## Background
Builders of radio-controlled cars, aircraft, boats and small robots need a standard-size digital hobby servo motor. It turns its output to the angle set by a control pulse and holds it there. The user fits an arm, usually 20 mm long, that pulls a steering or rudder link. We are a gear-cutting and plastics moulding shop. Our finest gear hob is module 0.3, and we can't hone bores under 3 mm.

## Goals
- At 6 V: 0.71 N·m at stall and 429°/s, from about 14 W.
- Carry 1.2 kg on the 20 mm arm for long spells (0.24 N·m), and take a 35 N pull on the output.
- Turn at least 60° each way. Being held at stall against the end of its travel must not harm it.
- No more than 1° of free play at the output.

## Constraints
- It drops into a 41 × 20.5 mm cut-out with 30 mm of depth below the mounting plate. The plate has M3 screws on 48 × 10 mm. The lead may stand out at one end below the plate.
- At most 60 mm long over its mounting, 48 mm tall over the output, and 60 g.
- Arms on the market fit a 25-tooth, 5.9 mm spline and an M3 screw.
- The receiver gives 4.8 to 6 V, 2.5 A at most, and a 1 to 2 ms pulse, through a three-way plug of 2.54 mm pitch on a lead about 250 mm long.
- It sits inside the model, sheltered from water.
- 50,000 a year, at a factory cost of about €12.

The designer's answer:

## The window between torque and speed

A bought brushed motor, 17 mm across and 18 mm long, runs free at 18,500 rpm and stalls at 4.9 mN·m and 2.5 A on 6 V. Its winding is 6 / 2.5 = 2.4 Ω. With 0.15 Ω allowed for lead and bridge, it draws 6 / 2.55 = 2.35 A and gives 4.6 mN·m.

- Torque needs at least 0.71 / (0.0046 × 0.7) = 220:1, taking the gears at 70 %.
- Speed allows at most 18,500 × 6 / 429 = 259:1.

I take 5 × 5 × 3.5 × 2.67 = 233:1. The output then stalls at about 0.75 N·m, and I size the structure for that.

## Choices that fix the layout

| Choice | Taken | Alternative | Why it loses |
|---|---|---|---|
| Motor | brushed, four-switch bridge | brushless | six switches and rotor timing cost more, against a €12 aim |
| Motor position | upright | lying along the case | its shaft would need a crown or bevel stage to reach an upright output |
| Gear stages | four | three | the cover is 17.6 mm wide inside, so a module 0.3 wheel has 57 teeth at most; 5.7³ = 185:1 is too low |
| Gear axes | folded back on two pins | all in a row | 9 + 9 + 9 + 11 = 38 mm between axes, plus the end wheels, against 38.3 mm inside |
| Output bearings | two ball bearings | plain bushes | friction takes the stall torque below 0.71 N·m (worked below) |

## Three gears on two pins

The motor stands at one end and the output at the other, 20 mm apart. A middle pin stands 9 mm from the motor axis and 11 mm from the output. A short pin stands directly above the motor.

1. The motor pinion drives gear 1, lowest on the middle pin.
2. Gear 1 drives gear 2 on the short pin. Gear 2 is a bell over a tower, and the tower surrounds the motor pinion and carries the pin.
3. Gear 2 drives gear 3, above gear 1 on the middle pin.
4. Gear 3's pinion points down into the output wheel.

A flat on the tower, 1.25 mm from the motor axis, lets the pinion reach out and lets gear 1 drop straight down its pin.

| Stage | Teeth | Module | Face | Root stress at stall (estimate, to be tested) |
|---|---|---|---|---|
| 1 | 10:50 | 0.3 | 1.35 mm | 26 MPa |
| 2 | 10:50 | 0.3 | 1.25 mm | 127 MPa |
| 3 | 10:35 | 0.4 | 2.2 mm | 193 MPa |
| 4 | 15:40 | 0.4 | 3.7 mm | 211 MPa |

Acetal yields near 65 MPa, so it serves only in the first stage. There it saves hobbing a wheel. The other wheels are brass, driven by case-hardened pinions.

## The arm's pull and the tooth load

At stall the last mesh pushes with 0.75 / 0.008 = 94 N along the pitch circle, or 100 N along the tooth normal. The arm adds 0.75 / 0.02 = 37.5 N near the spline's top. The bearings' mid-planes are 8.2 mm apart. The lower one carries 77 N from the teeth and up to 25 N from the arm, 102 N in all. The upper one then carries about 40 N.

Plain bushes at a friction of 0.15 would lose 0.15 × (102 × 2.5 + 40 × 3) = 56 N·mm, leaving 0.69 N·m. So I use a 6 × 10 × 3 bearing in the cover and a 5 × 9 × 3 inside the output gear.

The lower bearing sits on a hollow post, through which the sensor's shaft rises. At the step under the bearing the post sees 102 × 1.5 / 10.1 = 15 MPa. Its foot flares to 13 mm and is cut back round gear 1. I estimate 37 MPa there, to be tested.

## Knowing the angle, and stopping

A potentiometer under the output reads its angle directly. Driving it through its own gears would add their play to the feedback. The output gear's 1.55 mm slot nips the sensor's 1.58 mm flats.

A 2 mm steel pin in the output wheel meets a block in the cover at ±100°, inside the sensor's 220°. At stall it pushes with 0.75 / 0.006 = 125 N. The block's round seat spreads that over 1.53 × 1.9 mm, or 43 MPa.

The controller's program, which isn't in the model yet, must guard the supply and the winding. It drives the motor in pulses so short that the winding evens out their current:

- It caps the motor's current at 2.4 A.
- When it reverses the bridge, it drives the motor for at most 1 − (speed / 476°/s) of the time, with the output's speed taken from the potentiometer, and shorts it through the bridge for the rest. At full speed that only brakes; a load that drags the output on still meets a driven motor. The braking current runs round through the bridge, not from the receiver.
- When the output has stood still for 2 s at more than 0.75 A, it drives the motor for only 0.75 / 2.35 = 32 % of the time, until the output reaches its commanded angle.

## A case open at both ends

Motor and sensor go in from below, the gears from above. So the middle piece carries a deck, and a cover closes each end. All gear centres refer to the deck. Its lips set the top cover with 0.02 mm of play a side. Four 2 × 30 screws clamp the three pieces and form 6.1 mm of thread in the top cover.

| Piece | Material | Process | What it asks of the shape |
|---|---|---|---|
| Three case pieces | PA6-GF30 | injection moulded | draft; in the middle piece, long screw bores cored from both ends |
| First wheel | acetal | moulded over its pinion | three even gates, sunk clear of the deck |
| Second and third wheel | brass C360 | turned, reamed, hobbed | round sockets |
| Three gear pinions | 16MnCr5 | turned, hobbed, case-hardened | 1.52 mm bores, broached to size before hardening, as we can't hone them |
| Motor pinion | brass C360 | turned, hobbed | plain bore |
| Output gear | brass C360 | turned, milled, hobbed, broached | chip groove below the spline |
| Pin bushes (3) | brass C360 | turned, knurled | countersunk end |
| Strain relief | TPU | moulded over the lead | parting along the lead |
| Board | FR4 | etched, reflowed | all parts on one side |
| Label | PET | die-cut | recess in the roof |

At 50,000 a year the moulds pay for themselves. Motor, potentiometer, bearings, pins, screws and the lead with its plug are bought.

## Lead and wiring

The board lies under the motor, whose two tabs are soldered into it. Three wires rise to the potentiometer, with slack for lifting the board. The lead leaves at one end through the rubber relief, whose inner flange hands a pull on to the case. No wire crosses a moving joint.

## Building and opening it

1. Press the deck's bush in. Fit the potentiometer and its screw, then the motor with its pinion, held by two screws from above. A peg in the deck lets the motor in with one polarity only.
2. Set both pins. Add gear 1, the lower bearing, gear 2, the output gear and gear 3.
3. Lower the top cover, with its bearing and two bushes pressed in.
4. Fit the board, with the lead and sensor wires already soldered in, and solder the motor tabs. Seat the relief and set neutral.
5. Fit the bottom cover, four screws and label.

Taking out the four screws frees both covers, for access to gears or board.

## Check against the brief

| Target | Verdict |
|---|---|
| 0.71 N·m at 6 V | to be tested; 0.75 N·m by calculation at an assumed 70 %, and about 0.60 N·m at 4.8 V |
| 429°/s | to be tested; 18,500 × 6 / 233 = 476°/s before gear drag |
| About 14 W, 2.5 A | 14 W met by calculation: 6 × 2.35 = 14.1 W at stall. 2.5 A isn't shown: with 0.01 A for the electronics the sum is 2.36 A, but it leans on the assumed 0.15 Ω, and a cold winding draws more. The controller must also cap the motor's current at 2.4 A. Reversed at speed, the motor would draw 12 / 2.55 = 4.7 A, as its own voltage adds up to 6 V. So the controller brakes it, and drives it back only as its speed falls: the drive and the motor's own voltage then add up to 6 V at most, which gives 6 / 2.55 = 2.35 A. That slows each reversal a little; the current peaks are to be tested |
| 1.2 kg for long spells | to be tested; about 0.75 A, so 0.75² × 2.4 = 1.35 W heats the winding |
| 35 N pull | to be tested; static safety of the lower bearing is an estimated 1.6 |
| 60° each way | met, about 75° commanded |
| Held at the end of travel | to be tested; the seat bears 43 MPa. At full current 2.35² × 2.4 = 13 W heats the winding, and the 16 g motor would warm by 13 / (16 × 0.46) = 1.8 K/s, over 100 K in a minute. So the controller cuts the stall after 2 s to the 0.75 A and 1.35 W of the long spells, which holds only about 0.24 N·m. By then the 5 g armature, taken alone, has warmed by 2 × 13 / (5 × 0.46) = 11 K; a heating test must confirm the delay |
| Free play of 1° | met only near true centres, with about 0.85°, to be tested; missed at the worst ones, with 0.85 + 0.29 + 0.12 + 0.04 = 1.30° (see below) |
| Cut-out, depth, screws | met: 40.7 × 20.0 mm in 41 × 20.5, 27.3 mm deep of 30, put in lead end first; the 4.5 mm holes sit 0.54 mm off the 48 × 10 pattern, and M3 has 0.75 mm of room in them |
| Length, height | met: 54.3 mm of 60, and 43.2 mm of 48 |
| Mass of 60 g | met, about 50 g |
| Spline and arm screw | met: 25 teeth, 5.9 mm, M3 |
| Plug and lead | met: 2.54 mm pitch, 250 mm |
| 1 to 2 ms pulse | to be tested |
| Sheltered use | met without seals |
| €12 | not costed; bought parts, moulds and shop time must be added up before release. The brushed motor, moulded first wheel and one-sided board serve it |

Limits and open points:

- Moulded centres may lie 0.055 mm off. That shifts tooth play by 2 × 0.055 × tan 20° = 0.04 mm, all that the last two stages have. A few servos will run tight, and others may exceed 1°. The last test sorts them out, but doesn't cure them. Both case pieces must hold the centres within 0.015 mm, which keeps the play to about 0.97°, by correcting the moulds or machining the seats.
- The stop is sized for stall torque, but isn't made for a crash at full speed. That is unsolved: the rotor's blow on the 3.3 mm block must be worked out, and the block thickened if it fails.
- Without seals, a boat's servo needs a dry box.

design.py (build123d, millimetres) builds the pieces and their assembly, and ends with product, the parts list, where each made piece names the folder of its shop programs. Its other words: bodies: what moves as one, the first standing still; joins: how the copies of a body hold; joints: a tree, each at 0 in the pose drawn; stops: copies that meet at the end of a range; couples: gears, screws, belts and cables; cables: drawn only; order: each copy with the way it comes from, and how far; show: about six seconds of the product at work; stands: false if it is held, hung or bolted down; mounted: what a wall, door or bench holds; yearly: how many are made in a year; spec: the ratings, loads, sizes and flows of such a product; drives: what moves each axis; tools: tool points with their payload; tolerances: datums, sizes and fits that matter, by piece. Part 1 of 2:

FILE: design.py
"""Standard-size digital hobby servo: brushed motor, four spur stages, 25-tooth output spline."""

from collections import namedtuple
from math import acos, cos, degrees, pi, radians, sin, tan

from build123d import *


# ---- Case ----
CASE_L, CASE_W, CASE_H = 40.7, 20.0, 39.4  # fits the standard servo bay, 41 x 20.5
CORNER_R = 0.8
LOWER_SEAM, SEAM, SEAM_BREAK = 3.8, 25.0, 0.12
DRAFT, COVER_DRAFT, BOTTOM_DRAFT, SHUT_DRAFT = 0.5, 0.75, 4.0, 3.0
SCREW_X, SCREW_Y = 18.0, 7.7
COLUMN_R, INNER_R = 2.05, 0.4
LIP_T, LIP_H, LIP_PLAY, LIP_LEAD = 0.85, 0.8, 0.06, 0.3
REGISTER_PLAY = 0.02  # a side, on the lips that set the top cover over the gear centres

# ---- Axes ----
OUTPUT_X = -9.7
OUTPUT_CENTRES, TRAIN_CENTRES = 11.0, 9.0
PIN_X = OUTPUT_X + OUTPUT_CENTRES
MOTOR_X = PIN_X + TRAIN_CENTRES
CENTRE_ZONE = 0.11  # position tolerance of the moulded gear centres
BEARING_SEAT_BAND, BUSH_SEAT_BAND = [-0.05, 0.05], [-0.035, 0.035]  # moulded seats are held about their drawn size, which is tight
TRAVEL = 100  # degrees each way to the stops; the controller commands about 75

# ---- Top cover ----
ROOF, FIELD = 37.4, 37.8  # the roof, and the two raised fields on it
ROOF_R, EAR_EDGE_R, EAR_BLEND = 0.35, 0.2, 0.4
BEVEL_Z, BEVEL_X = 34.7, -16.3
SLOPE_X, SLOPE_Z = 0.8, 33.5
FIELD_Y, FACET_Y = 9.25, 8.7
PLATE_X, PLATE_FOOT_X, PLATE_FOOT_Z = -18.2, -18.9, 35.5
PLATE_FACET_Z = 36.2
WAVE_X, WAVE_DEPTH, WAVE_Y, GROOVE_W = 1.1, 1.25, 6.8, 1.0
NOSE_X, NOSE_R, NOSE_RUN, NOSE_Z, NOSE_BULGE_R = 14.6, 32.0, 3.3, 33.8, 8.0
PANEL_FACET = ((2.4, FIELD_Y, FIELD), (13.4, FACET_Y, FIELD), (16.3, FIELD_Y, 34.9))
CONE_FOOT_D, CONE_TOP_D, CONE_TOP, CROWN_D = 14.4, 10.6, 39.1, 10.0
SHAFT_HOLE_D = 6.3
EAR_Z, EAR_T, EAR_SPAN, EAR_W, EAR_R = 27.3, 2.3, 54.3, 18.0, 1.2
MOUNT_X, MOUNT_Y, MOUNT_D, MOUNT_SLOT = 49.0, 9.6, 4.5, 2.6  # takes standard servo grommets, or M3 screws on the usual 48 x 10
EAR_RIB_SPAN, EAR_RIB_W, EAR_RIB_H = 47.8, 1.5, 0.7
LABEL_X, LABEL_L, LABEL_W, LABEL_R, LABEL_T = 7.5, 10.8, 15.8, 0.8, 0.15
LABEL_RECESS, LABEL_MARGIN = 0.2, 0.15
COVER_WALL, CEILING = 1.2, 36.3
PANEL_ROOM_Y, PANEL_ROOM_X = 7.7, 13.2
PILOT_D, PILOT_TOP = 1.7, 32.0  # for the thread-forming case screws
BEARING_BOSS_D, BUSH_BOSS_D, RIB_T = 12.6, 5.2, 1.0
STOP_RIB_T, STOP_RIB_L, STOP_RIB_Z, STOP_WEB_T, STOP_SEAT = 3.3, 2.1, 32.6, 0.9, 0.5  # the stop pin sinks into a round seat

# ---- Middle case ----
ROOM_L, ROOM_W = 38.3, 17.55  # at the lower seam
DECK_T = 1.4
DECK_UNDER = SEAM - DECK_T
COLUMN_BORE_D, COLUMN_WAIST = 2.4, (LOWER_SEAM + SEAM) / 2
DECK_LIPS, END_LIP_W = ((-15.0, -3.5), (6.0, 15.0)), 9.0
PARTITION_X, PARTITION_Z = 1.0, 13.0
TOWER_D, TOWER_SHOULDER, TOWER_TOP, TOWER_NECK_D = 7.0, 28.6, 29.6, 3.3
TOWER_ROOF, TOWER_FLAT = 27.2, 1.25  # the flat lets the first wheel pass on its pin
POST_D, POST_BORE, POST_PRESS = 5.8, 3.3, 0.02  # hollow boss under the output
POST_FOOT_D, POST_FOOT_H, POST_BLEND, WHEEL_ROOM_D = 13.0, 1.5, 0.5, 16.1  # its flared foot
MOTOR_PAD_L, MOTOR_PAD_W = 15.0, 4.0  # the motor's face is screwed against it
KEY_R, KEY_ANGLE, KEY_D, KEY_H, KEY_PAD_W = 6.0, 45, 1.5, 1.0, 2.6  # a peg in the motor's third hole sets its polarity
POT_RIB_X, POT_RIB_H, POT_GRIP = OUTPUT_X + 2.5, 2.5, 0.08  # the ribs spring on the sensor's flanks
POT_NIP = 0.4  # the screw's boss is this much short: the flange bridges it, from a heel to the sensor
LEDGE_X, LEDGE_Y, LEDGE_PLAY, GUIDE_PLAY = -12.5, 6.9, 0.15, 0.08  # ribs that hold the board down and guide its edges

# ---- Bottom cover ----
FLOOR_T = 1.2
NOTCH_X, NOTCH_Y, NOTCH_H, NOTCH_R = 15.4, 5.2, 1.1, 2.0
FOOT_R = 0.4
SCREW_HOLE_D = 2.3

# ---- Gears: module, teeth, profile shift, lower and upper face, thinning for backlash, tip shortening in modules ----
Gear = namedtuple("Gear", "module teeth shift low high thinning topping", defaults=(0.02, 0))
PRESSURE_ANGLE, TOPPING = 20, 0.15  # the topping leaves the 10-tooth pinions a land of over 0.45 module
MOTOR_PINION = Gear(0.3, 10, 0.4, 24.9, 26.9, topping=TOPPING)
WHEEL_1 = Gear(0.3, 50, -0.4, 25.25, 26.6, thinning=0.04)
PINION_1 = Gear(0.3, 10, 0.4, 26.6, 28.45, topping=TOPPING)
WHEEL_2 = Gear(0.3, 50, -0.4, 26.95, 28.2, thinning=0.03)
PINION_2 = Gear(0.4, 10, 0.4, 32.2, 34.8, topping=TOPPING)
WHEEL_3 = Gear(0.4, 35, -0.4, 32.6, 34.8)
PINION_3 = Gear(0.4, 15, 0.2, 28.5, 32.6)
OUTPUT_WHEEL = Gear(0.4, 40, -0.2, 28.5, 32.2)
BELL_D, BELL_BORE, BELL_CEILING, BELL_CHAMFER = 9.8, 7.8, 30.0, 0.4
LOCK_GROOVE_D, LOCK_GROOVE_W = 3.1, 0.5  # in the first pinion, where its wheel is moulded on
GATES, GATE_R, GATE_POCKET_D, GATE_POCKET_H = 3, 3.8, 2.0, 0.4  # the first wheel's gate marks are sunk clear of the deck
SOCKET_2_D, SOCKET_3_D, MOTOR_PINION_BORE = 4.2, 6.0, 1.5
STUB_PRESS, STUB_LEAD, STUB_2_LOW = 0.06, 0.3, TOWER_TOP + 0.05  # a pinion's toothed end bites into its wheel's round socket as a knurl does
PIN_D, PIN_LEAD = 1.5, 0.3  # a push fit, size for size, in the bushes and the tower
RUNNING_BORE, BORE_LEAD = 1.52, 0.2  # in the pinions: sized with a push broach before hardening, as no hone is so small
LONG_PIN_L, SHORT_PIN_L, PIN_TOP = 13, 8.5, 36.5
BUSH_D, BUSH_L, BUSH_PRESS, BUSH_PROUD = 3.0, 1.7, 0.03, 0.2  # knurled outside
DECK_BUSH_Z, COVER_BUSH_Z = PIN_TOP - LONG_PIN_L, 35.0
EDGE = 0.15  # lead-in on the small turned pieces

# ---- Output ----
SPLINE_TEETH, SPLINE_D, SPLINE_ROOT_D, SPLINE_TOP = 25, 5.9, 5.3, 43.2  # the 25T servo spline: a straight V serration
SPLINE_LAND, SPLINE_ROOT_FLAT, SPLINE_NOSE_D, SPLINE_NOSE_H = 0.1, 0.06, 5.1, 0.7
SPLINE_RELIEF_D, SPLINE_RELIEF_W = 5.2, 0.8  # the grooves end in a chip groove, inside the cover's hole
ARM_THREAD, ARM_THREAD_L, ARM_DRILL, ARM_DRILL_L, ARM_SINK_D = 3.0, 5.0, 2.5, 6.5, 4.3  # M3 arm screw
Bearing = namedtuple("Bearing", "bore outside width z")
UPPER_BEARING = Bearing(6, 10, 3, 35.2)  # MR106
LOWER_BEARING = Bearing(5, 9, 3, 27.0)  # MR95
END_PLAY, RING_RELIEF = 0.2, 0.2
UPPER_SEAT_D = UPPER_BEARING.outside - 0.03  # both bearings are pressed into the case, by the ring that is tight
JOURNAL_D, LOWER_SEAT_D = UPPER_BEARING.bore - 0.01, LOWER_BEARING.outside + 0.01  # and the gear slides into them
SHOULDER_D, HUB_D, RECESS_RELIEF_D = 6.7, 10.5, 7.8
POT_FLATS, SLOT_GRIP, SLOT_BAND = 1.58, 0.03, 0.015  # the slot nips the flats of the sensor's acetal shaft, so the feedback has no play
SLOT_W, SLOT_L, SLOT_DEPTH, SLOT_LEAD = POT_FLATS - SLOT_GRIP, 4.6, 2.6, 0.4
STOP_R, STOP_PIN_L, STOP_PIN_D, STOP_PIN_TOP = 6.0, 5, 2, 34.8
SEAT_FLOOR = LOWER_BEARING.z + LOWER_BEARING.width
RECESS_FLOOR = SEAT_FLOOR + RING_RELIEF
SHOULDER_TOP, JOURNAL_TOP = UPPER_BEARING.z - END_PLAY, UPPER_BEARING.z + UPPER_BEARING.width
STOP_PIN_Z = STOP_PIN_TOP - STOP_PIN_L

# ---- Motor, sensor and board ----
MOTOR_D, MOTOR_L, MOTOR_FACE, MOTOR_SHAFT_D = 17.0, 18.0, 22.9, 1.5
MOTOR_BOSS_D, MOTOR_BOSS_H, MOTOR_KNURL_D = 4.6, 1.4, 1.56
ARMATURE_D, ARMATURE_L, ARMATURE_Z = 11.5, 9.5, -13.0
MOTOR_SCREW_Y, MOTOR_SCREW_D, MOTOR_SCREW_L = 5.5, 1.6, 4
TAB_Y, TAB_W, TAB_T, TAB_L = 5.4, 1.5, 0.3, 1.8
MOTOR_THREAD_L, MOTOR_KEY_HOLE = 2.4, 1.6
POT_W, POT_H, POT_SHAFT_D, POT_COLLAR_D, POT_COLLAR_H = 11.0, 4.6, 3.0, 4.0, 0.9
POT_PITCH, POT_LEG_X, POT_LEG_L = 2.5, 6.0, 2.0
POT_SCREW_X, POT_SCREW_D, POT_SCREW_L, POT_BOSS_D, POT_PILOT_D = OUTPUT_X + 7.3, 1.6, 4, 3.4, 1.35
BOARD_L, BOARD_W, BOARD_T, BOARD_R = 31.4, 15.2, 0.8, 0.8
BOARD_TOP = LOWER_SEAM + BOARD_T
BOARD_BOSS_HOLE, TAB_HOLE, WIRE_HOLE = 4.7, 1.8, 0.8  # the motor's rear boss centres that end of the board
LEAD_PADS = [(-14.3, y) for y in (2.0, 0, -2.0)]  # signal, plus, ground
POT_PADS = [(x, 6.2) for x in (-10.2, -8.2, -6.2)]  # ground, wiper, plus
SENSOR_WIRE_D, BOW_X, BOW_Y, BOW_Z = 0.7, -9.0, -3.0, 11.5

# ---- Lead ----
LEAD_Z, CORE_D, CORE_WEB = 2.9, 1.2, 0.5
RELIEF_TIP_X, RELIEF_TIP, RELIEF_ROOT = -25.7, (4.6, 2.1), (5.6, 3.0)
COLLAR_X, COLLAR_T, COLLAR = -21.7, 1.2, (6.6, 3.9)
NECK, FLANGE, FLANGE_X, FLANGE_T = (5.0, 2.4), (7.4, 3.0), -18.9, 1.2
PLUG_L, PLUG_W, PLUG_T, PLUG_PITCH = 14.0, 7.9, 2.7, 2.54  # JR servo plug
PLUG_AT = (-64.0, 0.0)  # the lead is 250 mm long, and is drawn shorter

# ---- Screws ----
CASE_SCREW_D, CASE_SCREW_L, CASE_SCREW_THREAD, CASE_HEAD_D = 2.0, 30, 8, 3.5
POT_HEAD_D = 5.2

ON_FLOOR = (Align.CENTER, Align.CENTER, Align.MIN)
UP, DOWN = [0, 0, 1], [0, 0, -1]
BLOCK = 12  # a square large enough to fill a corner of the case
CORNERS = [(sx, sy) for sx in (-1, 1) for sy in (-1, 1)]
SCREWS = [(sx * SCREW_X, sy * SCREW_Y) for sx, sy in CORNERS]
MOTOR_SCREWS = [(MOTOR_X, s * MOTOR_SCREW_Y) for s in (-1, 1)]
KEY_AT = (KEY_R * cos(radians(KEY_ANGLE)), KEY_R * sin(radians(KEY_ANGLE)))


def level(z):
    return Plane.XY.offset(z)


def hanging(z):
    """The plane at height z, facing down."""
    return Plane((0, 0, z), x_dir=(1, 0, 0), z_dir=(0, 0, -1))


def lean(height, angle=DRAFT):
    return height * tan(radians(angle))


def polar(r, angle):
    return (r * cos(angle), r * sin(angle))


def tip_d(gear):
    return gear.module * (gear.teeth + 2 + 2 * gear.shift - 2 * gear.topping)


def root_d(gear):
    return gear.module * (gear.teeth - 2.5 + 2 * gear.shift)


def flank(gear, top_d):
    """Radius and half angle of a tooth, from its root to the diameter top_d."""
    pressure = radians(PRESSURE_ANGLE)
    pitch_r = gear.module * gear.teeth / 2
    base_r = pitch_r * cos(pressure)
    thickness = gear.module * (pi / 2 + 2 * gear.shift * tan(pressure)) - gear.thinning
    at_base = thickness / (2 * pitch_r) + tan(pressure) - pressure
    start = max(base_r, root_d(gear) / 2)
    radii = [start + (top_d / 2 - start) * k / 4 for k in range(5)]
    points = [(r, at_base - tan(acos(base_r / r)) + acos(base_r / r)) for r in radii]
    return points if start - root_d(gear) / 2 < 0.02 else [(root_d(gear) / 2, at_base), *points]


def teeth(gear, top_d=None):
    """Outline of an involute gear with a tooth on +X."""
    side = flank(gear, top_d or tip_d(gear))
    (foot_r, foot), (top_r, top) = side[0], side[-1]
    step, edges = 2 * pi / gear.teeth, []
    for k in range(gear.teeth):
        mid = k * step
        for way in (-1, 1):
            points = [Vector(polar(r, mid + way * a)) for r, a in side]
            edges.append(Edge.make_spline(points[-5:]))
            if len(points) > 5:
                edges.append(Edge.make_line(*points[:2]))
        edges.append(Edge.make_three_point_arc(*(polar(top_r, mid + a) for a in (-top, 0, top))))
        edges.append(Edge.make_three_point_arc(*(polar(foot_r, mid + a) for a in (foot, step / 2, step - foot))))
    face = Face(Wire(edges))
    return face if face.normal_at().Z > 0 else -face


def serration():
    """Corners of the spline's V grooves, four to a groove, with their flanks carried on past the tips."""
    tip, root, step, corners = SPLINE_D / 2, SPLINE_ROOT_D / 2, 2 * pi / SPLINE_TEETH, []
    for k in range(SPLINE_TEETH):
        feet = [Vector(polar(root, k * step + way * SPLINE_ROOT_FLAT / SPLINE_ROOT_D)) for way in (-1, 1)]
        tips = [Vector(polar(tip, k * step + way * (step / 2 - SPLINE_LAND / SPLINE_D))) for way in (-1, 1)]
        first, last = (edge + (edge - foot) * 0.1 for foot, edge in zip(feet, tips))
        corners += [(p.X, p.Y) for p in (first, *feet, last)]
    return corners


def section(points):
    """A half section (radius, z) to revolve about Z."""
    return Face(Wire.make_polygon([(r, 0, z) for r, z in points]))


def turned(points):
    """A round body from its half section."""
    with BuildPart() as body:
        revolve(section(points), Axis.Z)
    return body.part


def side_view(points, half_width):
    """An outline (x, z) on the near side, to extrude across the case."""
    return Face(Wire.make_polygon([(x, -half_width, z) for x, z in points]))


def end_view(points, x):
    """An outline (y, z) at x, to extrude along the case."""
    return Face(Wire.make_polygon([(x, y, z) for y, z in points]))


def columns(low, high):
    """The four screw columns, which thicken toward the top by their draft."""
    r = COLUMN_R + lean(high - low)
    with BuildPart() as posts:
        with BuildSketch(hanging(high)):
            with GridLocations(2 * (SCREW_X - r) + BLOCK, 2 * (SCREW_Y - r) + BLOCK, 2, 2):
                RectangleRounded(BLOCK, BLOCK, r)
        extrude(amount=high - low, taper=DRAFT)
    return posts.part


def wave(x):
    """All that lies beyond the wavy edge whose crests are at x."""
    far, trough = CASE_W, WAVE_Y * 0.58
    points = [(x, -WAVE_Y), (x - WAVE_DEPTH, -trough), (x - 0.1, 0), (x - WAVE_DEPTH, trough), (x, WAVE_Y)]
    with BuildSketch(level(ROOF - 5)) as field:
        with BuildLine():
            Spline(*points, tangents=[(-1, 0.8), (0, 1), (0, 1), (0, 1), (1, 0.8)])
            Polyline(points[-1], (x, far), (CASE_L, far), (CASE_L, -far), (x, -far), points[0])
        make_face()
    return field.sketch


def facet(corners, side):
    """The plane through three corners, facing out of that side."""
    a, b, c = (Vector(x, side * y, z) for x, y, z in corners)
    normal = (b - a).cross(c - a)
    return Plane(a, z_dir=normal if normal.Z > 0 else -normal)


def output_plate():
    """The raised field round the output."""
    with BuildPart() as plate:
        outline = [(PLATE_FOOT_X, PLATE_FOOT_Z - 1), (PLATE_FOOT_X, PLATE_FOOT_Z), (PLATE_X, FIELD), (WAVE_X + 1, FIELD), (WAVE_X + 1, PLATE_FOOT_Z - 1)]
        extrude(side_view(outline, FIELD_Y), amount=2 * FIELD_Y, dir=(0, 1, 0))
        corners = ((PLATE_X, FACET_Y, FIELD), (BEVEL_X, FIELD_Y, FIELD), (PLATE_FOOT_X, FIELD_Y, PLATE_FACET_Z))
        for side in (-1, 1):
            split(bisect_by=facet(corners, side), keep=Keep.BOTTOM)
        extrude(wave(WAVE_X - GROOVE_W), amount=10, dir=(0, 0, 1), mode=Mode.SUBTRACT)
    return plate.part


def label_panel():
    """The raised field over the gears, with its bowed nose."""
    centre, swing = (NOSE_X - NOSE_R, 0, 0), radians(35)
    start = Plane(centre, x_dir=(cos(swing), -sin(swing), 0), z_dir=(-sin(swing), -cos(swing), 0))
    foot, inner = (NOSE_R + NOSE_RUN, NOSE_Z), NOSE_R / 2
    with BuildPart() as panel:
        with BuildSketch(start):
            with BuildLine():
                RadiusArc((NOSE_R, FIELD), foot, NOSE_BULGE_R)
                Polyline(foot, (foot[0], NOSE_Z - 1), (inner, NOSE_Z - 1), (inner, FIELD), (NOSE_R, FIELD))
            make_face()
        revolve(axis=Axis(centre, (0, 0, 1)), revolution_arc=degrees(2 * swing))
        Box(CASE_L, 2 * FIELD_Y, CASE_H, align=ON_FLOOR, mode=Mode.INTERSECT)
        extrude(wave(WAVE_X), amount=10, dir=(0, 0, 1), mode=Mode.INTERSECT)
        for side in (-1, 1):
            split(bisect_by=facet(PANEL_FACET, side), keep=Keep.BOTTOM)
    return panel.part


def ears():
    """Both ears as one plate, with their slotted holes."""
    with BuildPart() as plate:
        with BuildSketch(level(EAR_Z)):
            RectangleRounded(EAR_SPAN, EAR_W, EAR_R)
        extrude(amount=EAR_T, taper=COVER_DRAFT)
        with BuildSketch(level(EAR_Z)):
            with GridLocations(MOUNT_X, MOUNT_Y, 2, 2):
                Circle(MOUNT_D / 2)
            with GridLocations(MOUNT_X + MOUNT_D, MOUNT_Y, 2, 2):
                Rectangle(MOUNT_D, MOUNT_SLOT)
        extrude(amount=EAR_T, mode=Mode.SUBTRACT)
        fillet(plate.edges().group_by(Axis.Z)[-1], EAR_EDGE_R)
    return plate.part


def blends(z, width):
    """The coves between both end walls and a level face at height z."""
    wall = CASE_L / 2 - lean(z + EAR_BLEND - SEAM, COVER_DRAFT)
    foot, top = (wall + EAR_BLEND, z), (wall, z + EAR_BLEND)
    with BuildPart() as coves:
        with BuildSketch(Plane.XZ):
            with BuildLine():
                RadiusArc(foot, top, 1.2 * EAR_BLEND)
                Polyline(top, (wall - EAR_BLEND, top[1]), (wall - EAR_BLEND, z), foot)
            make_face()
            mirror(about=Plane.YZ)
        extrude(amount=width / 2, both=True)
    return coves.part


def top_skin():
    """The top cover's outside, as one solid."""
    end, ear_top = CASE_L / 2, EAR_Z + EAR_T
    with BuildPart() as skin:
        with BuildSketch(level(SEAM)):
            RectangleRounded(CASE_L, CASE_W, CORNER_R)
        extrude(amount=CASE_H - SEAM, taper=COVER_DRAFT)
        roof = [(-end, BEVEL_Z), (BEVEL_X, ROOF), (SLOPE_X, ROOF), (end, SLOPE_Z), (end, CASE_H + 1), (-end, CASE_H + 1)]
        extrude(side_view(roof, CASE_W), amount=2 * CASE_W, dir=(0, 1, 0), mode=Mode.SUBTRACT)
        rim = [e for e in skin.edges() if e.bounding_box().min.Z > SEAM + 1]
        fillet([e for e in rim if abs(e.center().Y) > FIELD_Y or abs(e.center().X) > end - CORNER_R], ROOF_R)
        chamfer(skin.edges().group_by(Axis.Z)[0], SEAM_BREAK)
        add(output_plate())
        add(label_panel())
        with Locations((OUTPUT_X, 0, FIELD)):
            Cone(CONE_FOOT_D / 2, CONE_TOP_D / 2, CONE_TOP - FIELD, align=ON_FLOOR)
            Cylinder(CROWN_D / 2, CASE_H - FIELD, align=ON_FLOOR)
        with BuildSketch(level(FIELD)):
            with Locations((LABEL_X, 0)):
                RectangleRounded(LABEL_L + 2 * LABEL_MARGIN, LABEL_W + 2 * LABEL_MARGIN, LABEL_R + LABEL_MARGIN)
        extrude(amount=-LABEL_RECESS, mode=Mode.SUBTRACT)

        # Ears and their ribs, blended into the end walls
        add(ears())
        with BuildSketch(level(ear_top)):
            SlotOverall(EAR_RIB_SPAN, EAR_RIB_W)
        extrude(amount=EAR_RIB_H, taper=SHUT_DRAFT)
        rib_top = skin.faces().filter_by(Plane.XY).filter_by_position(Axis.Z, ear_top + 0.1, ear_top + EAR_RIB_H + 0.1)
        fillet([e for e in rib_top.edges() if abs(e.center().X) > end + 0.5], EAR_RIB_H / 2)
        add(blends(ear_top, EAR_W - 3 * EAR_EDGE_R))
        add(blends(ear_top + EAR_RIB_H, EAR_RIB_W / 2))
    return skin.part


def gear_room():
    """The hollow of the top cover, with its bosses, ribs and seats left standing."""
    end, height = CASE_L / 2 - COVER_WALL, CEILING - SEAM
    with BuildPart() as room:
        with BuildSketch(level(SEAM)):
            Rectangle(CASE_L - 2 * COVER_WALL, CASE_W - 2 * COVER_WALL)
        extrude(amount=height, taper=DRAFT)
        roof = [(-end, BEVEL_Z - 0.8), (BEVEL_X + 0.5, CEILING), (SLOPE_X - 0.5, CEILING), (end, SLOPE_Z - 1), (end, CASE_H), (-end, CASE_H)]
        extrude(side_view(roof, CASE_W), amount=2 * CASE_W, dir=(0, 1, 0), mode=Mode.SUBTRACT)
        with BuildSketch(level(PILOT_TOP)):
            with Locations((PANEL_ROOM_X / 2, 0)):
                Rectangle(PANEL_ROOM_X + 6, 2 * PANEL_ROOM_Y + 0.4)
        with BuildSketch(level(CEILING)):
            with Locations((PANEL_ROOM_X / 2 - 1, 0)):
                Rectangle(PANEL_ROOM_X + 2, 2 * PANEL_ROOM_Y)
        loft(ruled=True)

        # Screw columns
        add(columns(SEAM, CEILING), mode=Mode.SUBTRACT)
        for x, y in SCREWS:
            with BuildSketch(level(SEAM)):
                with Locations((x, y)):
                    Circle(PILOT_D / 2)
            extrude(amount=PILOT_TOP - SEAM, taper=DRAFT)

        # Bearing boss, bush bosses and the rib that ties them
        bush_face = COVER_BUSH_Z + BUSH_PROUD
        with BuildSketch(level(CEILING)):
            with Locations((OUTPUT_X, 0)):
                Circle(BEARING_BOSS_D / 2)
        extrude(amount=UPPER_BEARING.z - CEILING, mode=Mode.SUBTRACT)
        with BuildSketch(level(CEILING)):
            with Locations((PIN_X, 0), (MOTOR_X, 0)):
                Circle(BUSH_BOSS_D / 2)
        extrude(amount=bush_face - CEILING, mode=Mode.SUBTRACT)
        with Locations((OUTPUT_X, 0, UPPER_BEARING.z + 0.2)):
            Box(end - OUTPUT_X, RIB_T, CEILING - UPPER_BEARING.z, align=(Align.MIN, Align.CENTER, Align.MIN), mode=Mode.SUBTRACT)
        for side in (-1, 1):
            add(stop_rib(side), mode=Mode.SUBTRACT)

        # Seats
        r, z = UPPER_SEAT_D / 2, UPPER_BEARING.z
        seat = [(0, z), (r + LIP_LEAD, z), (r, z + LIP_LEAD), (r, JOURNAL_TOP), (r - 0.6, JOURNAL_TOP), (r - 0.6, JOURNAL_TOP + RING_RELIEF),
                (SHAFT_HOLE_D / 2, JOURNAL_TOP + RING_RELIEF), (SHAFT_HOLE_D / 2, CASE_H), (0, CASE_H)]
        with Locations((OUTPUT_X, 0)):
            add(turned(seat))
        with Locations((PIN_X, 0, bush_face), (MOTOR_X, 0, bush_face)):
            Cylinder((BUSH_D - BUSH_PRESS) / 2, BUSH_L - BUSH_PROUD, align=ON_FLOOR)
    return room.part


def stop_rib(side):
    """The block that seats the stop pin at one end of its travel; two webs tie it to the side wall."""
    angle = radians(180 - TRAVEL)
    along, across = Vector(cos(angle), side * sin(angle)), Vector(sin(angle), -side * cos(angle))
    near, far, face = UPPER_BEARING.outside / 2 + LIP_LEAD, CASE_W / 2, STOP_PIN_D / 2 - STOP_SEAT
    step, back, axis = near + STOP_RIB_L, face + STOP_RIB_T, Vector(OUTPUT_X, 0)
    corners = [(near, face), (far, face), (far, face + STOP_WEB_T), (step, face + STOP_WEB_T),
               (step, back - STOP_WEB_T), (far, back - STOP_WEB_T), (far, back), (near, back)][::-side]
    with BuildPart() as rib:
        with BuildSketch(level(CEILING)):
            Polygon(*[axis + along * a + across * b for a, b in corners], align=None)
        extrude(amount=CEILING - STOP_RIB_Z, dir=(0, 0, -1), taper=DRAFT)
        with BuildSketch(level(STOP_RIB_Z)):
            with Locations(axis + along * STOP_R):
                Circle(STOP_PIN_D / 2 + lean(STOP_PIN_TOP - STOP_RIB_Z))
        extrude(amount=CEILING - STOP_RIB_Z, taper=DRAFT, mode=Mode.SUBTRACT)
    return rib.part


def make_top_cover():
    with BuildPart() as cover:
        add(top_skin())
        add(gear_room(), mode=Mode.SUBTRACT)
    return cover.part


def middle_skin():
    """The middle case's outside, up to the deck."""
    with BuildPart() as skin:
        with BuildSketch(hanging(SEAM)):
            RectangleRounded(CASE_L, CASE_W, CORNER_R)
        extrude(amount=SEAM - LOWER_SEAM, taper=DRAFT)
        chamfer(skin.faces().filter_by(Plane.XY).edges(), SEAM_BREAK)
    return skin.part


def pinion_pocket():
    """The pilot for the motor's boss, and the pinion's room above it, which opens through the tower's flat."""
    r, pilot_top = MOTOR_BOSS_D / 2 + 0.02, MOTOR_FACE + MOTOR_BOSS_H
    return turned([(0, MOTOR_FACE), (r + LIP_LEAD, MOTOR_FACE), (r, MOTOR_FACE + LIP_LEAD), (r, pilot_top),
                   (r - lean(TOWER_ROOF - pilot_top, SHUT_DRAFT), TOWER_ROOF), (0, TOWER_ROOF)])


def sensor_ribs():
    """Two ribs with a lead-in, which grip the sensor's flanks."""
    with BuildPart() as ribs:
        with BuildSketch(hanging(DECK_UNDER)):
            with Locations((POT_RIB_X, 0)):
                with GridLocations(0, POT_W + RIB_T - POT_GRIP, 1, 2):
                    Rectangle(POT_W / 2, RIB_T)
        extrude(amount=POT_RIB_H, taper=DRAFT)
        chamfer([e for e in ribs.edges().group_by(Axis.Z)[0] if abs(e.center().Y) < POT_W / 2 + 0.1], LIP_LEAD)
    return ribs.part


def motor_room():
    """The hollow of the middle case, with its columns, partition, bosses and ribs left standing."""
    height, pot_back = DECK_UNDER - LOWER_SEAM, DECK_UNDER - POT_H
    down = hanging(DECK_UNDER)
    with BuildPart() as room:
        with BuildSketch(level(LOWER_SEAM)):
            Rectangle(ROOM_L, ROOM_W)
        extrude(amount=height, taper=DRAFT)
        add(columns(LOWER_SEAM, DECK_UNDER), mode=Mode.SUBTRACT)
        fillet(room.edges().group_by(Axis.Z)[-1], INNER_R)
        with BuildSketch(down):
            with Locations((PARTITION_X, 0)):
                Rectangle(RIB_T + 0.2, CASE_W)
        extrude(amount=DECK_UNDER - PARTITION_Z, taper=DRAFT, mode=Mode.SUBTRACT)
        with BuildSketch(down):
            with Locations((LEDGE_X, 0)):
                with GridLocations(0, 2 * LEDGE_Y + 3, 1, 2):
                    Rectangle(RIB_T + 0.2, 3)
        extrude(amount=height, taper=DRAFT, mode=Mode.SUBTRACT)
        guide = BOARD_W / 2 + GUIDE_PLAY
        half = [(guide + LIP_LEAD, LOWER_SEAM), (guide, LOWER_SEAM + LIP_LEAD), (guide, BOARD_TOP + LEDGE_PLAY)]
        extrude(end_view([*half, *[(-y, z) for y, z in half[::-1]]], LEDGE_X), amount=RIB_T, both=True)

        # The motor's pad with its peg, and the boss under the middle pin
        with BuildSketch(down):
            with Locations((PIN_X, 0)):
                Circle(BUSH_BOSS_D / 2)
            with Locations((MOTOR_X, 0)):
                Circle(TOWER_D / 2)
                SlotOverall(MOTOR_PAD_L, MOTOR_PAD_W, rotation=90)
                SlotCenterPoint((0, 0), (KEY_R, 0), KEY_PAD_W, rotation=-KEY_ANGLE)
        extrude(amount=DECK_UNDER - MOTOR_FACE, mode=Mode.SUBTRACT)
        r = KEY_D / 2
        with Locations(Vector(MOTOR_X, 0, MOTOR_FACE) + Vector(KEY_AT)):
            add(turned([(0, 0), (r, 0), (r, LIP_LEAD - KEY_H), (r - LIP_LEAD, -KEY_H), (0, -KEY_H)]), mode=Mode.SUBTRACT)

        # Sensor bay: two ribs, the clamp screw's boss and the heel for its flange
        add(sensor_ribs(), mode=Mode.SUBTRACT)
        with BuildSketch(down):
            with Locations((POT_SCREW_X, 0)):
                Circle(POT_BOSS_D / 2)
                Rectangle(PARTITION_X - POT_SCREW_X, RIB_T, align=(Align.MIN, Align.CENTER))
        extrude(amount=POT_H - POT_NIP, taper=DRAFT, mode=Mode.SUBTRACT)
        heel_x = POT_SCREW_X + POT_BOSS_D / 2
        with Locations((heel_x, 0, pot_back)):
            Box(PARTITION_X - heel_x, RIB_T - 2 * lean(POT_H - POT_NIP), POT_NIP, align=(Align.MIN, Align.CENTER, Align.MIN), mode=Mode.SUBTRACT)
        with BuildSketch(level(pot_back)):
            with Locations((POT_SCREW_X, 0)):
                Circle(POT_PILOT_D / 2)
        extrude(amount=POT_H, taper=DRAFT)
        with Locations((OUTPUT_X, 0, DECK_UNDER)):
            Cylinder(POT_COLLAR_D / 2 + 0.03, POT_COLLAR_H + 0.1, align=ON_FLOOR)
        with BuildSketch(level(DECK_UNDER)):
            with Locations((OUTPUT_X, 0)):
                Circle(POST_BORE / 2)
        extrude(amount=LOWER_BEARING.z + LOWER_BEARING.width - DECK_UNDER, taper=DRAFT)
        with Locations((MOTOR_X, 0)):
            add(pinion_pocket())
    return room.part


def column_bores(z):
    """The halves of the screw bores that open at height z."""
    with BuildPart() as bores:
        with BuildSketch(Plane((0, 0, z), z_dir=(0, 0, COLUMN_WAIST - z), x_dir=(1, 0, 0))):
            with Locations(*SCREWS):
                Circle(COLUMN_BORE_D / 2)
        extrude(amount=(SEAM - LOWER_SEAM) / 2, taper=DRAFT)
    return bores.part


def bearing_post():
    """The lower bearing's post. Its flared foot spreads the tooth load over the deck, and is cut back round the first wheel."""
    r, z, waist = (LOWER_BEARING.bore + POST_PRESS) / 2, LOWER_BEARING.z, SEAM + POST_FOOT_H
    top = z + LOWER_BEARING.width - 0.1
    with BuildPart() as post:
        revolve(section([(0, SEAM), (POST_FOOT_D / 2, SEAM), (POST_D / 2, waist), (POST_D / 2, z),
                         (r, z), (r, top - LIP_LEAD), (r - LIP_LEAD, top), (0, top)]), Axis.Z)
        fillet(post.edges().filter_by_position(Axis.Z, waist - 0.01, waist + 0.01), POST_BLEND)
        with BuildPart(mode=Mode.SUBTRACT) as wheel_room:
            with Locations((OUTPUT_CENTRES, 0, SEAM)):
                Cylinder(WHEEL_ROOM_D / 2, top - SEAM, align=ON_FLOOR)
            fillet(wheel_room.edges().group_by(Axis.Z)[0], INNER_R)
    return post.part


def make_middle_case():
    lip_x, lip_y = CASE_L / 2 - COVER_WALL - REGISTER_PLAY, CASE_W / 2 - COVER_WALL - REGISTER_PLAY
    with BuildPart() as case:
        add(middle_skin())

        # Lips that locate the top cover
        with BuildSketch(level(SEAM)):
            for start, stop in DECK_LIPS:
                with Locations(((start + stop) / 2, 0)):
                    with GridLocations(0, 2 * lip_y - LIP_T, 1, 2):
                        Rectangle(stop - start, LIP_T)
            with GridLocations(2 * lip_x - LIP_T, 0, 2, 1):
                Rectangle(LIP_T, END_LIP_W)
        extrude(amount=LIP_H)
        tops = case.edges().group_by(Axis.Z)[-1]
        chamfer([e for e in tops if abs(e.center().X) > lip_x - 0.01 or abs(e.center().Y) > lip_y - 0.01], LIP_LEAD)

        # Hollow post for the lower bearing
        with Locations((OUTPUT_X, 0)):
            add(bearing_post())

        # Tower over the motor pinion, which carries the short pin
        for d, low, high, draft in ((TOWER_D, SEAM, TOWER_SHOULDER, DRAFT), (TOWER_NECK_D, TOWER_SHOULDER, TOWER_TOP, 0)):
            with BuildSketch(level(low)):
                with Locations((MOTOR_X, 0)):
                    Circle(d / 2)
                    with Locations((lean(low - SEAM) - TOWER_FLAT, 0)):
                        Rectangle(TOWER_D, TOWER_D, align=(Align.MAX, Align.CENTER), mode=Mode.SUBTRACT)
            extrude(amount=high - low, taper=draft)

        add(motor_room(), mode=Mode.SUBTRACT)
        for z in (LOWER_SEAM, SEAM):
            add(column_bores(z), mode=Mode.SUBTRACT)
        with Locations((MOTOR_X, 0, PIN_TOP - SHORT_PIN_L)):
            Cylinder(PIN_D / 2, SHORT_PIN_L, align=ON_FLOOR, mode=Mode.SUBTRACT)
        with Locations((PIN_X, 0, DECK_BUSH_Z)):
            Cylinder((BUSH_D - BUSH_PRESS) / 2, BUSH_L, align=ON_FLOOR, mode=Mode.SUBTRACT)
        with Locations(*[(x, y, MOTOR_FACE) for x, y in MOTOR_SCREWS]):
            Cylinder(MOTOR_SCREW_D / 2 + 0.15, SEAM - MOTOR_FACE, align=ON_FLOOR, mode=Mode.SUBTRACT)
    return case.part


def bottom_skin():
    """The bottom cover's outside, with the notches for the screw heads."""
    less = lean(SEAM - LOWER_SEAM)
    with BuildPart() as skin:
        with BuildSketch(hanging(LOWER_SEAM)):
            RectangleRounded(CASE_L - 2 * less, CASE_W - 2 * less, CORNER_R - less)
        extrude(amount=LOWER_SEAM, taper=BOTTOM_DRAFT)
        chamfer(skin.edges().group_by(Axis.Z)[-1], SEAM_BREAK)
        fillet(skin.edges().group_by(Axis.Z)[0], FOOT_R)
        with BuildSketch():
            with GridLocations(2 * NOTCH_X + BLOCK, 2 * NOTCH_Y + BLOCK, 2, 2):
                RectangleRounded(BLOCK, BLOCK, NOTCH_R)
        extrude(amount=NOTCH_H, mode=Mode.SUBTRACT)
    return skin.part


def make_bottom_cover():
    lip_y, lip_x = ROOM_W / 2 - LIP_PLAY, SCREW_X - COLUMN_R - LIP_PLAY
    with BuildPart() as cover:
        add(bottom_skin())
        with BuildSketch(hanging(LOWER_SEAM)):
            Rectangle(ROOM_L - 0.2, 2 * (lip_y - LIP_T))
            with GridLocations(2 * (NOTCH_X - 1) + BLOCK, 2 * (NOTCH_Y - 1) + BLOCK, 2, 2):
                RectangleRounded(BLOCK, BLOCK, NOTCH_R + 1, mode=Mode.SUBTRACT)
        extrude(amount=LOWER_SEAM - FLOOR_T, taper=DRAFT, mode=Mode.SUBTRACT)
        floor = cover.faces().filter_by(Plane.XY).filter_by_position(Axis.Z, FLOOR_T - 0.01, FLOOR_T + 0.01)
        fillet(floor.edges(), INNER_R)

        # Lips that locate it in the middle case, with a gap for the board's guides
        with BuildSketch(level(LOWER_SEAM)):
            with GridLocations(0, 2 * lip_y - LIP_T, 1, 2):
                Rectangle(2 * lip_x, LIP_T)
            with Locations((LEDGE_X, 0)):
                Rectangle(2 * RIB_T, CASE_W, mode=Mode.SUBTRACT)
        extrude(amount=LIP_H)
        chamfer(cover.edges().group_by(Axis.Z)[-1].filter_by(Axis.X), LIP_LEAD)

        with Locations(*SCREWS):
            Cylinder(SCREW_HOLE_D / 2, LOWER_SEAM, align=ON_FLOOR, mode=Mode.SUBTRACT)
        with Locations((-CASE_L / 2, 0, LEAD_Z - NECK[1] / 2)):
            Box(4, NECK[0], NECK[1], align=ON_FLOOR, mode=Mode.SUBTRACT)
    return cover.part


def make_label():
    with BuildPart() as label:
        with BuildSketch():
            RectangleRounded(LABEL_L, LABEL_W, LABEL_R)
        extrude(amount=LABEL_T)
    return label.part


def across(x):
    """The plane square to the lead at x."""
    return Plane((x, 0, 0), x_dir=(0, 1, 0), z_dir=(1, 0, 0))


def flat_lead(start, end):
    """A straight length of the three joined cores."""
    with BuildPart() as lead:
        with BuildSketch(across(start)):
            Rectangle(2 * CORE_D, CORE_WEB)
            for place in (-1, 0, 1):
                with Locations((place * CORE_D, 0)):
                    Circle(CORE_D / 2)
        extrude(amount=end - start)
    return lead.part


def make_strain_relief():
    """Moulded over the lead, to whose insulation it bonds; the flange hands a pull on to the case."""
    with BuildPart() as relief:
        for x, size in ((RELIEF_TIP_X, RELIEF_TIP), (COLLAR_X, RELIEF_ROOT)):
            with BuildSketch(across(x)):
                RectangleRounded(*size, 0.3)
        loft(ruled=True)
        with BuildSketch(across(COLLAR_X)):
            RectangleRounded(*COLLAR, 0.5)
        extrude(amount=COLLAR_T)
        fillet(relief.edges().filter_by_position(Axis.X, COLLAR_X + COLLAR_T - 0.01, COLLAR_X + COLLAR_T + 0.01), 0.25)
        with BuildSketch(across(COLLAR_X)):
            RectangleRounded(*NECK, 0.3)
        extrude(amount=FLANGE_X - COLLAR_X)
        with BuildSketch(across(FLANGE_X)):
            RectangleRounded(*FLANGE, 0.5)
        extrude(amount=FLANGE_T)
        add(flat_lead(RELIEF_TIP_X, FLANGE_X + FLANGE_T), mode=Mode.SUBTRACT)
    return relief.part


def gate_pockets():
    with BuildPart() as pockets:
        with BuildSketch(level(WHEEL_1.low)):
            with PolarLocations(GATE_R, GATES):
                Circle(GATE_POCKET_D / 2)
        extrude(amount=GATE_POCKET_H, taper=30)
    return pockets.part


def make_first_wheel():
    """Moulded over the lower end of its pinion, into the teeth and the groove."""
    with BuildPart() as wheel:
        with BuildSketch(level(WHEEL_1.low)):
            add(teeth(WHEEL_1))
            Circle(root_d(PINION_1) / 2 - 0.1, mode=Mode.SUBTRACT)
        extrude(amount=WHEEL_1.high - WHEEL_1.low)
        add(make_first_pinion(), mode=Mode.SUBTRACT)
        add(gate_pockets(), mode=Mode.SUBTRACT)
    return wheel.part


def pinion_section(gear, bore, low, high, socket_d=None, sink=0):
    """A pinion's blank, from low to high. With socket_d, what lies beyond the gear's faces is its stub; sink is the bore's lead-in below."""
    r, tip = bore / 2, tip_d(gear) / 2
    lower, upper = [(tip - EDGE, low), (tip, low + EDGE)], [(tip, high - EDGE), (tip - EDGE, high)]
    if socket_d:
        stub = (socket_d + STUB_PRESS) / 2
        if low < gear.low:
            lower = [(stub - STUB_LEAD, low), (stub, low + STUB_LEAD), (stub, gear.low), (tip, gear.low)]
        else:
            upper = [(tip, gear.high), (stub, gear.high), (stub, high - STUB_LEAD), (stub - STUB_LEAD, high)]
    return [*[(r, low + sink)] * bool(sink), (r + sink, low), *lower, *upper, (r, high)]


def tooth_gaps(gear, low, high):
    """What the hob takes away from low to high."""
    with BuildPart() as gaps:
        with Locations((0, 0, low)):
            Cylinder(tip_d(gear), high - low, align=ON_FLOOR)
        extrude(Pos(Z=low) * teeth(gear, tip_d(gear) + 0.02), amount=high - low, mode=Mode.SUBTRACT)
    return gaps.part


def hobbed(blank, gear, low, high):
    """A turned blank with the gear's teeth cut from low to high."""
    with BuildPart() as piece:
        revolve(section(blank), Axis.Z)
        add(tooth_gaps(gear, low, high), mode=Mode.SUBTRACT)
    return piece.part


def make_motor_pinion():
    low, high = MOTOR_PINION.low, MOTOR_PINION.high
    return hobbed(pinion_section(MOTOR_PINION, MOTOR_PINION_BORE, low, high), MOTOR_PINION, low, high)


def make_first_pinion():
    low, high = WHEEL_1.low, PINION_1.high
    with BuildPart() as pinion:
        add(hobbed(pinion_section(PINION_1, RUNNING_BORE, low, high, sink=BORE_LEAD), PINION_1, low, high))
        with BuildSketch(level((low + WHEEL_1.high - LOCK_GROOVE_W) / 2)):
            Circle(tip_d(PINION_1))
            Circle(LOCK_GROOVE_D / 2, mode=Mode.SUBTRACT)
        extrude(amount=LOCK_GROOVE_W, mode=Mode.SUBTRACT)
    return pinion.part


def make_second_pinion():
    low, high = STUB_2_LOW, PINION_2.high
    return hobbed(pinion_section(PINION_2, RUNNING_BORE, low, high, SOCKET_2_D, BORE_LEAD), PINION_2, low, high)


def make_third_pinion():
    low, high = PINION_3.low, WHEEL_3.high
    return hobbed(pinion_section(PINION_3, RUNNING_BORE, low, high, SOCKET_3_D), PINION_3, low, high)


def make_second_wheel():
    tip, socket, top = tip_d(WHEEL_2) / 2, SOCKET_2_D / 2, PINION_2.low
    blank = [(socket, BELL_CEILING), (BELL_BORE / 2, BELL_CEILING), (BELL_BORE / 2, WHEEL_2.low), (tip, WHEEL_2.low), (tip, WHEEL_2.high),
             (BELL_D / 2, WHEEL_2.high), (BELL_D / 2, top - BELL_CHAMFER), (BELL_D / 2 - BELL_CHAMFER, top), (socket, top)]
    return hobbed(blank, WHEEL_2, WHEEL_2.low, WHEEL_2.high)


def make_third_wheel():
    tip, socket, low, high = tip_d(WHEEL_3) / 2, SOCKET_3_D / 2, WHEEL_3.low, WHEEL_3.high
    return hobbed([(socket, low + BORE_LEAD), (socket + BORE_LEAD, low), (tip, low), (tip, high), (socket, high)], WHEEL_3, low, high)


def make_output_gear():
    spline, journal, tip, seat = SPLINE_D / 2, JOURNAL_D / 2, tip_d(OUTPUT_WHEEL) / 2, LOWER_SEAT_D / 2
    top, low, drilled = SPLINE_TOP, LOWER_BEARING.z, SPLINE_TOP - ARM_DRILL_L
    thread, drill, sink = ARM_THREAD / 2, ARM_DRILL / 2, ARM_SINK_D / 2
    relief, relief_low = SPLINE_RELIEF_D / 2, CASE_H - SPLINE_RELIEF_W
    blank = [(0, RECESS_FLOOR), (RECESS_RELIEF_D / 2, RECESS_FLOOR), (RECESS_RELIEF_D / 2, SEAT_FLOOR),
             (seat, SEAT_FLOOR), (seat, low + LIP_LEAD), (seat + LIP_LEAD, low),
             (HUB_D / 2, low), (HUB_D / 2, OUTPUT_WHEEL.low), (tip, OUTPUT_WHEEL.low), (tip, OUTPUT_WHEEL.high),
             (SHOULDER_D / 2, OUTPUT_WHEEL.high), (SHOULDER_D / 2, SHOULDER_TOP), (journal, SHOULDER_TOP), (journal, JOURNAL_TOP),
             (spline, relief_low), (relief, relief_low), (relief, CASE_H), (spline, CASE_H),
             (spline, top - SPLINE_NOSE_H), (SPLINE_NOSE_D / 2, top), (sink, top), (thread, top - sink + thread),
             (thread, top - ARM_THREAD_L), (drill, top - ARM_THREAD_L), (drill, drilled), (0, drilled - drill / tan(radians(70)))]
    with BuildPart() as gear:
        add(hobbed(blank, OUTPUT_WHEEL, OUTPUT_WHEEL.low, OUTPUT_WHEEL.high))
        with BuildSketch(level(CASE_H)):
            Circle(SPLINE_D)
            Polygon(*serration(), align=None, mode=Mode.SUBTRACT)
        extrude(amount=top - CASE_H, mode=Mode.SUBTRACT)

        # Slot for the sensor's shaft, with a funnel that turns the flats into line
        with BuildSketch(level(RECESS_FLOOR)):
            SlotOverall(SLOT_L, SLOT_W)
        extrude(amount=SLOT_DEPTH, mode=Mode.SUBTRACT)
        floor = gear.faces().filter_by(Plane.XY).filter_by_position(Axis.Z, RECESS_FLOOR - 0.01, RECESS_FLOOR + 0.01)[0]
        chamfer(floor.inner_wires()[0].edges(), SLOT_LEAD)

        r = STOP_PIN_D / 2
        with Locations((-STOP_R, 0)):
            add(turned([(0, STOP_PIN_Z - r / tan(radians(59))), (r, STOP_PIN_Z), (r, STOP_PIN_TOP), (0, STOP_PIN_TOP)]), mode=Mode.SUBTRACT)
    return gear.part


def make_pin_bush():
    """The countersunk end faces the gears."""
    bore, r = PIN_D / 2, BUSH_D / 2
    return turned([(bore, 0), (r - EDGE, 0), (r, EDGE), (r, BUSH_L - EDGE), (r - EDGE, BUSH_L),
                   (bore + PIN_LEAD, BUSH_L), (bore, BUSH_L - PIN_LEAD)])


def make_board():
    """Built with its parts' side up; it is fitted with that side down."""
    with BuildPart() as board:
        with BuildSketch():
            RectangleRounded(BOARD_L, BOARD_W, BOARD_R)
            with Locations((MOTOR_X, 0)):
                Circle(BOARD_BOSS_HOLE / 2, mode=Mode.SUBTRACT)
                with GridLocations(0, 2 * TAB_Y, 1, 2):
                    Circle(TAB_HOLE / 2, mode=Mode.SUBTRACT)
            with Locations(*[(x, -y) for x, y in LEAD_PADS + POT_PADS]):
                Circle(WIRE_HOLE / 2, mode=Mode.SUBTRACT)
        extrude(amount=BOARD_T)
    return board.part


# ---- Bought parts ----
def make_motor():
    """Can, magnets and end cap; the front face is on z = 0."""
    r, boss, hole, rear = MOTOR_D / 2, MOTOR_BOSS_D / 2, MOTOR_SHAFT_D / 2 + 0.02, -MOTOR_L - MOTOR_BOSS_H
    with BuildPart() as motor:
        revolve(section([(hole, MOTOR_BOSS_H), (boss - 0.3, MOTOR_BOSS_H), (boss, MOTOR_BOSS_H - 0.3), (boss, 0), (r - 0.5, 0), (r, -0.5), (r, -MOTOR_L),
                         (boss, -MOTOR_L), (boss, rear + 0.3), (boss - 0.3, rear), (hole, rear), (hole, 1.5 - MOTOR_L), (r - 0.7, 1.5 - MOTOR_L),
                         (r - 0.7, ARMATURE_Z - 0.5), (ARMATURE_D / 2 + 0.25, ARMATURE_Z - 0.5), (ARMATURE_D / 2 + 0.25, -2.4), (hole, -2.4)]), Axis.Z)
        with Locations((0, 0, -MOTOR_L - TAB_L)):
            with GridLocations(0, 2 * TAB_Y, 1, 2):
                Box(TAB_W, TAB_T, TAB_L, align=ON_FLOOR)
        with GridLocations(0, 2 * MOTOR_SCREW_Y, 1, 2):
            Cylinder(MOTOR_SCREW_D / 2, 2 * MOTOR_THREAD_L, mode=Mode.SUBTRACT)
        with Locations(KEY_AT):
            Cylinder(MOTOR_KEY_HOLE / 2, 2 * MOTOR_THREAD_L, mode=Mode.SUBTRACT)
    return motor.part

def make_motor_armature():
    """Shaft, three wound poles and commutator."""
    with BuildPart() as armature:
        with BuildSketch(level(ARMATURE_Z)):
            Circle(ARMATURE_D / 2)
            with PolarLocations(ARMATURE_D / 2, 3):
                Rectangle(5, 1.2, mode=Mode.SUBTRACT)
        extrude(amount=ARMATURE_L)
        with Locations((0, 0, 1.7 - MOTOR_L)):
            Cylinder(1.8, ARMATURE_Z + MOTOR_L, align=ON_FLOOR)
        with Locations((0, 0, -MOTOR_L - 1)):
            Cylinder(MOTOR_SHAFT_D / 2, MOTOR_L + 1 + MOTOR_PINION.high - MOTOR_FACE, align=ON_FLOOR)
        with Locations((0, 0, MOTOR_PINION.low - MOTOR_FACE)):
            Cylinder(MOTOR_KNURL_D / 2, MOTOR_PINION.high - MOTOR_PINION.low, align=ON_FLOOR)
        with Locations((0, 0, -2.5)):
            Cylinder(1.5, 2, align=(Align.CENTER, Align.CENTER, Align.MAX))
    return armature.part


def make_potentiometer():
    """The face that lies against the deck is on z = 0."""
    with BuildPart() as pot:
        with BuildSketch():
            RectangleRounded(POT_W, POT_W, 0.8)
        extrude(amount=-POT_H)
        Cylinder(POT_COLLAR_D / 2, POT_COLLAR_H, align=ON_FLOOR)
        with Locations((-POT_LEG_X, 0, -POT_H - POT_LEG_L)):
            with GridLocations(0, POT_PITCH, 1, 3):
                Box(0.3, 1.2, POT_LEG_L + 2, align=ON_FLOOR)
                with Locations((0.4, 0, POT_LEG_L + 1.7)):
                    Box(0.8, 1.2, 0.3, align=ON_FLOOR)
        bore = POT_SHAFT_D / 2 + 0.02
        hollow = [(0, -3.1), (4.1, -3.1), (4.1, -1.45), (bore, -1.45), (bore, POT_COLLAR_H), (0, POT_COLLAR_H)]
        revolve(section(hollow), Axis.Z, mode=Mode.SUBTRACT)
    return pot.part


def make_potentiometer_shaft():
    """Wiper disc and shaft, with two flats that end in a wedge."""
    flats, top, r = RECESS_FLOOR - DECK_UNDER - 0.4, RECESS_FLOOR + SLOT_DEPTH - DECK_UNDER - 0.3, POT_SHAFT_D / 2
    flat = POT_FLATS / 2
    with BuildPart() as shaft:
        revolve(section([(0, -3.05), (4, -3.05), (4, -1.5), (r, -1.5), (r, top - 0.3), (r - 0.3, top), (0, top)]), Axis.Z)
        for side in (-1, 1):
            cut = [(flat, flats), (POT_SHAFT_D, flats), (POT_SHAFT_D, top), (flat - SLOT_LEAD, top), (flat, top - SLOT_LEAD)]
            extrude(end_view([(side * y, z) for y, z in cut], 0), amount=POT_SHAFT_D, both=True, mode=Mode.SUBTRACT)
    return shaft.part


def bearing_ring(bearing, inner):
    """One ring of a shielded miniature bearing; the outer one carries balls and shields."""
    bore, out, width, edge = bearing.bore / 2, bearing.outside / 2, bearing.width, 0.1
    race = bore + 0.45
    if inner:
        return turned([(bore + edge, 0), (race, 0), (race, width), (bore + edge, width), (bore, width - edge), (bore, edge)])
    shield, land = race + 0.03, out - 0.55
    return turned([(shield, edge), (land, edge), (land, 0), (out - edge, 0), (out, edge),
                   (out, width - edge), (out - edge, width), (land, width), (land, width - edge), (shield, width - edge)])


def make_pin(d, length):
    r = d / 2
    return turned([(0, 0), (r - EDGE, 0), (r, PIN_LEAD), (r, length - PIN_LEAD), (r - EDGE, length), (0, length)])


def make_screw(d, length, head_d, head_h, flange_d=None):
    """Cross-recessed pan head screw; it bears on z = 0 and points down."""
    r = d / 2
    with BuildPart() as screw:
        Cylinder(head_d / 2, head_h, align=ON_FLOOR)
        fillet(screw.edges().group_by(Axis.Z)[-1], head_h / 2)
        if flange_d:
            Cylinder(flange_d / 2, 0.4, align=ON_FLOOR)
        revolve(section([(0, 0), (0, -length), (0.75 * r, -length), (r, 0.25 * r - length), (r, 0)]), Axis.Z)
        wing = [(-r, head_h), (-0.3 * r, 0.2), (0.3 * r, 0.2), (r, head_h)]
        with PolarLocations(0, 2, angular_range=180):
            add(extrude(side_view(wing, 0.2), amount=0.4, dir=(0, 1, 0), mode=Mode.PRIVATE), mode=Mode.SUBTRACT)
    return screw.part


def make_plug():
    """Three-way socket; the lead enters at x = 0 and the contacts face -X."""
    with BuildPart() as plug:
        Box(PLUG_L, PLUG_W, PLUG_T, align=(Align.MAX, Align.CENTER, Align.MIN))
        chamfer(plug.edges().filter_by(Axis.X).group_by(Axis.Z)[-1], 0.7)  # the bevels key it
        with GridLocations(0, PLUG_PITCH, 1, 3):
            with Locations((0, 0, PLUG_T / 2)):
                Box(4, 1.9, 1.7, mode=Mode.SUBTRACT)
            with Locations((-PLUG_L, 0, PLUG_T / 2)):
                Box(12, 1.0, 1.0, mode=Mode.SUBTRACT)
            with Locations((-PLUG_L / 2, 0, 0)):
                Box(3.5, 1.5, 0.7, mode=Mode.SUBTRACT)
    return plug.part


def mesh(angle, driver, driven, toward):
    """The angle of the driven gear when its driver stands at angle; toward is the direction from driver to driven."""
    return toward + 180 + (180 - (angle - toward) * driver.teeth) / driven.teeth


THIRD_ANGLE = mesh(0, OUTPUT_WHEEL, PINION_3, 0)
SECOND_ANGLE = mesh(THIRD_ANGLE, WHEEL_3, PINION_2, 0)
FIRST_ANGLE = mesh(SECOND_ANGLE, WHEEL_2, PINION_1, 180)
MOTOR_ANGLE = mesh(FIRST_ANGLE, WHEEL_1, MOTOR_PINION, 0)

if __name__ == "__main__":
    bush, case_screw = make_pin_bush(), make_screw(CASE_SCREW_D, CASE_SCREW_L, CASE_HEAD_D, NOTCH_H)
    motor_screw = make_screw(MOTOR_SCREW_D, MOTOR_SCREW_L, 3.2, 1.3)
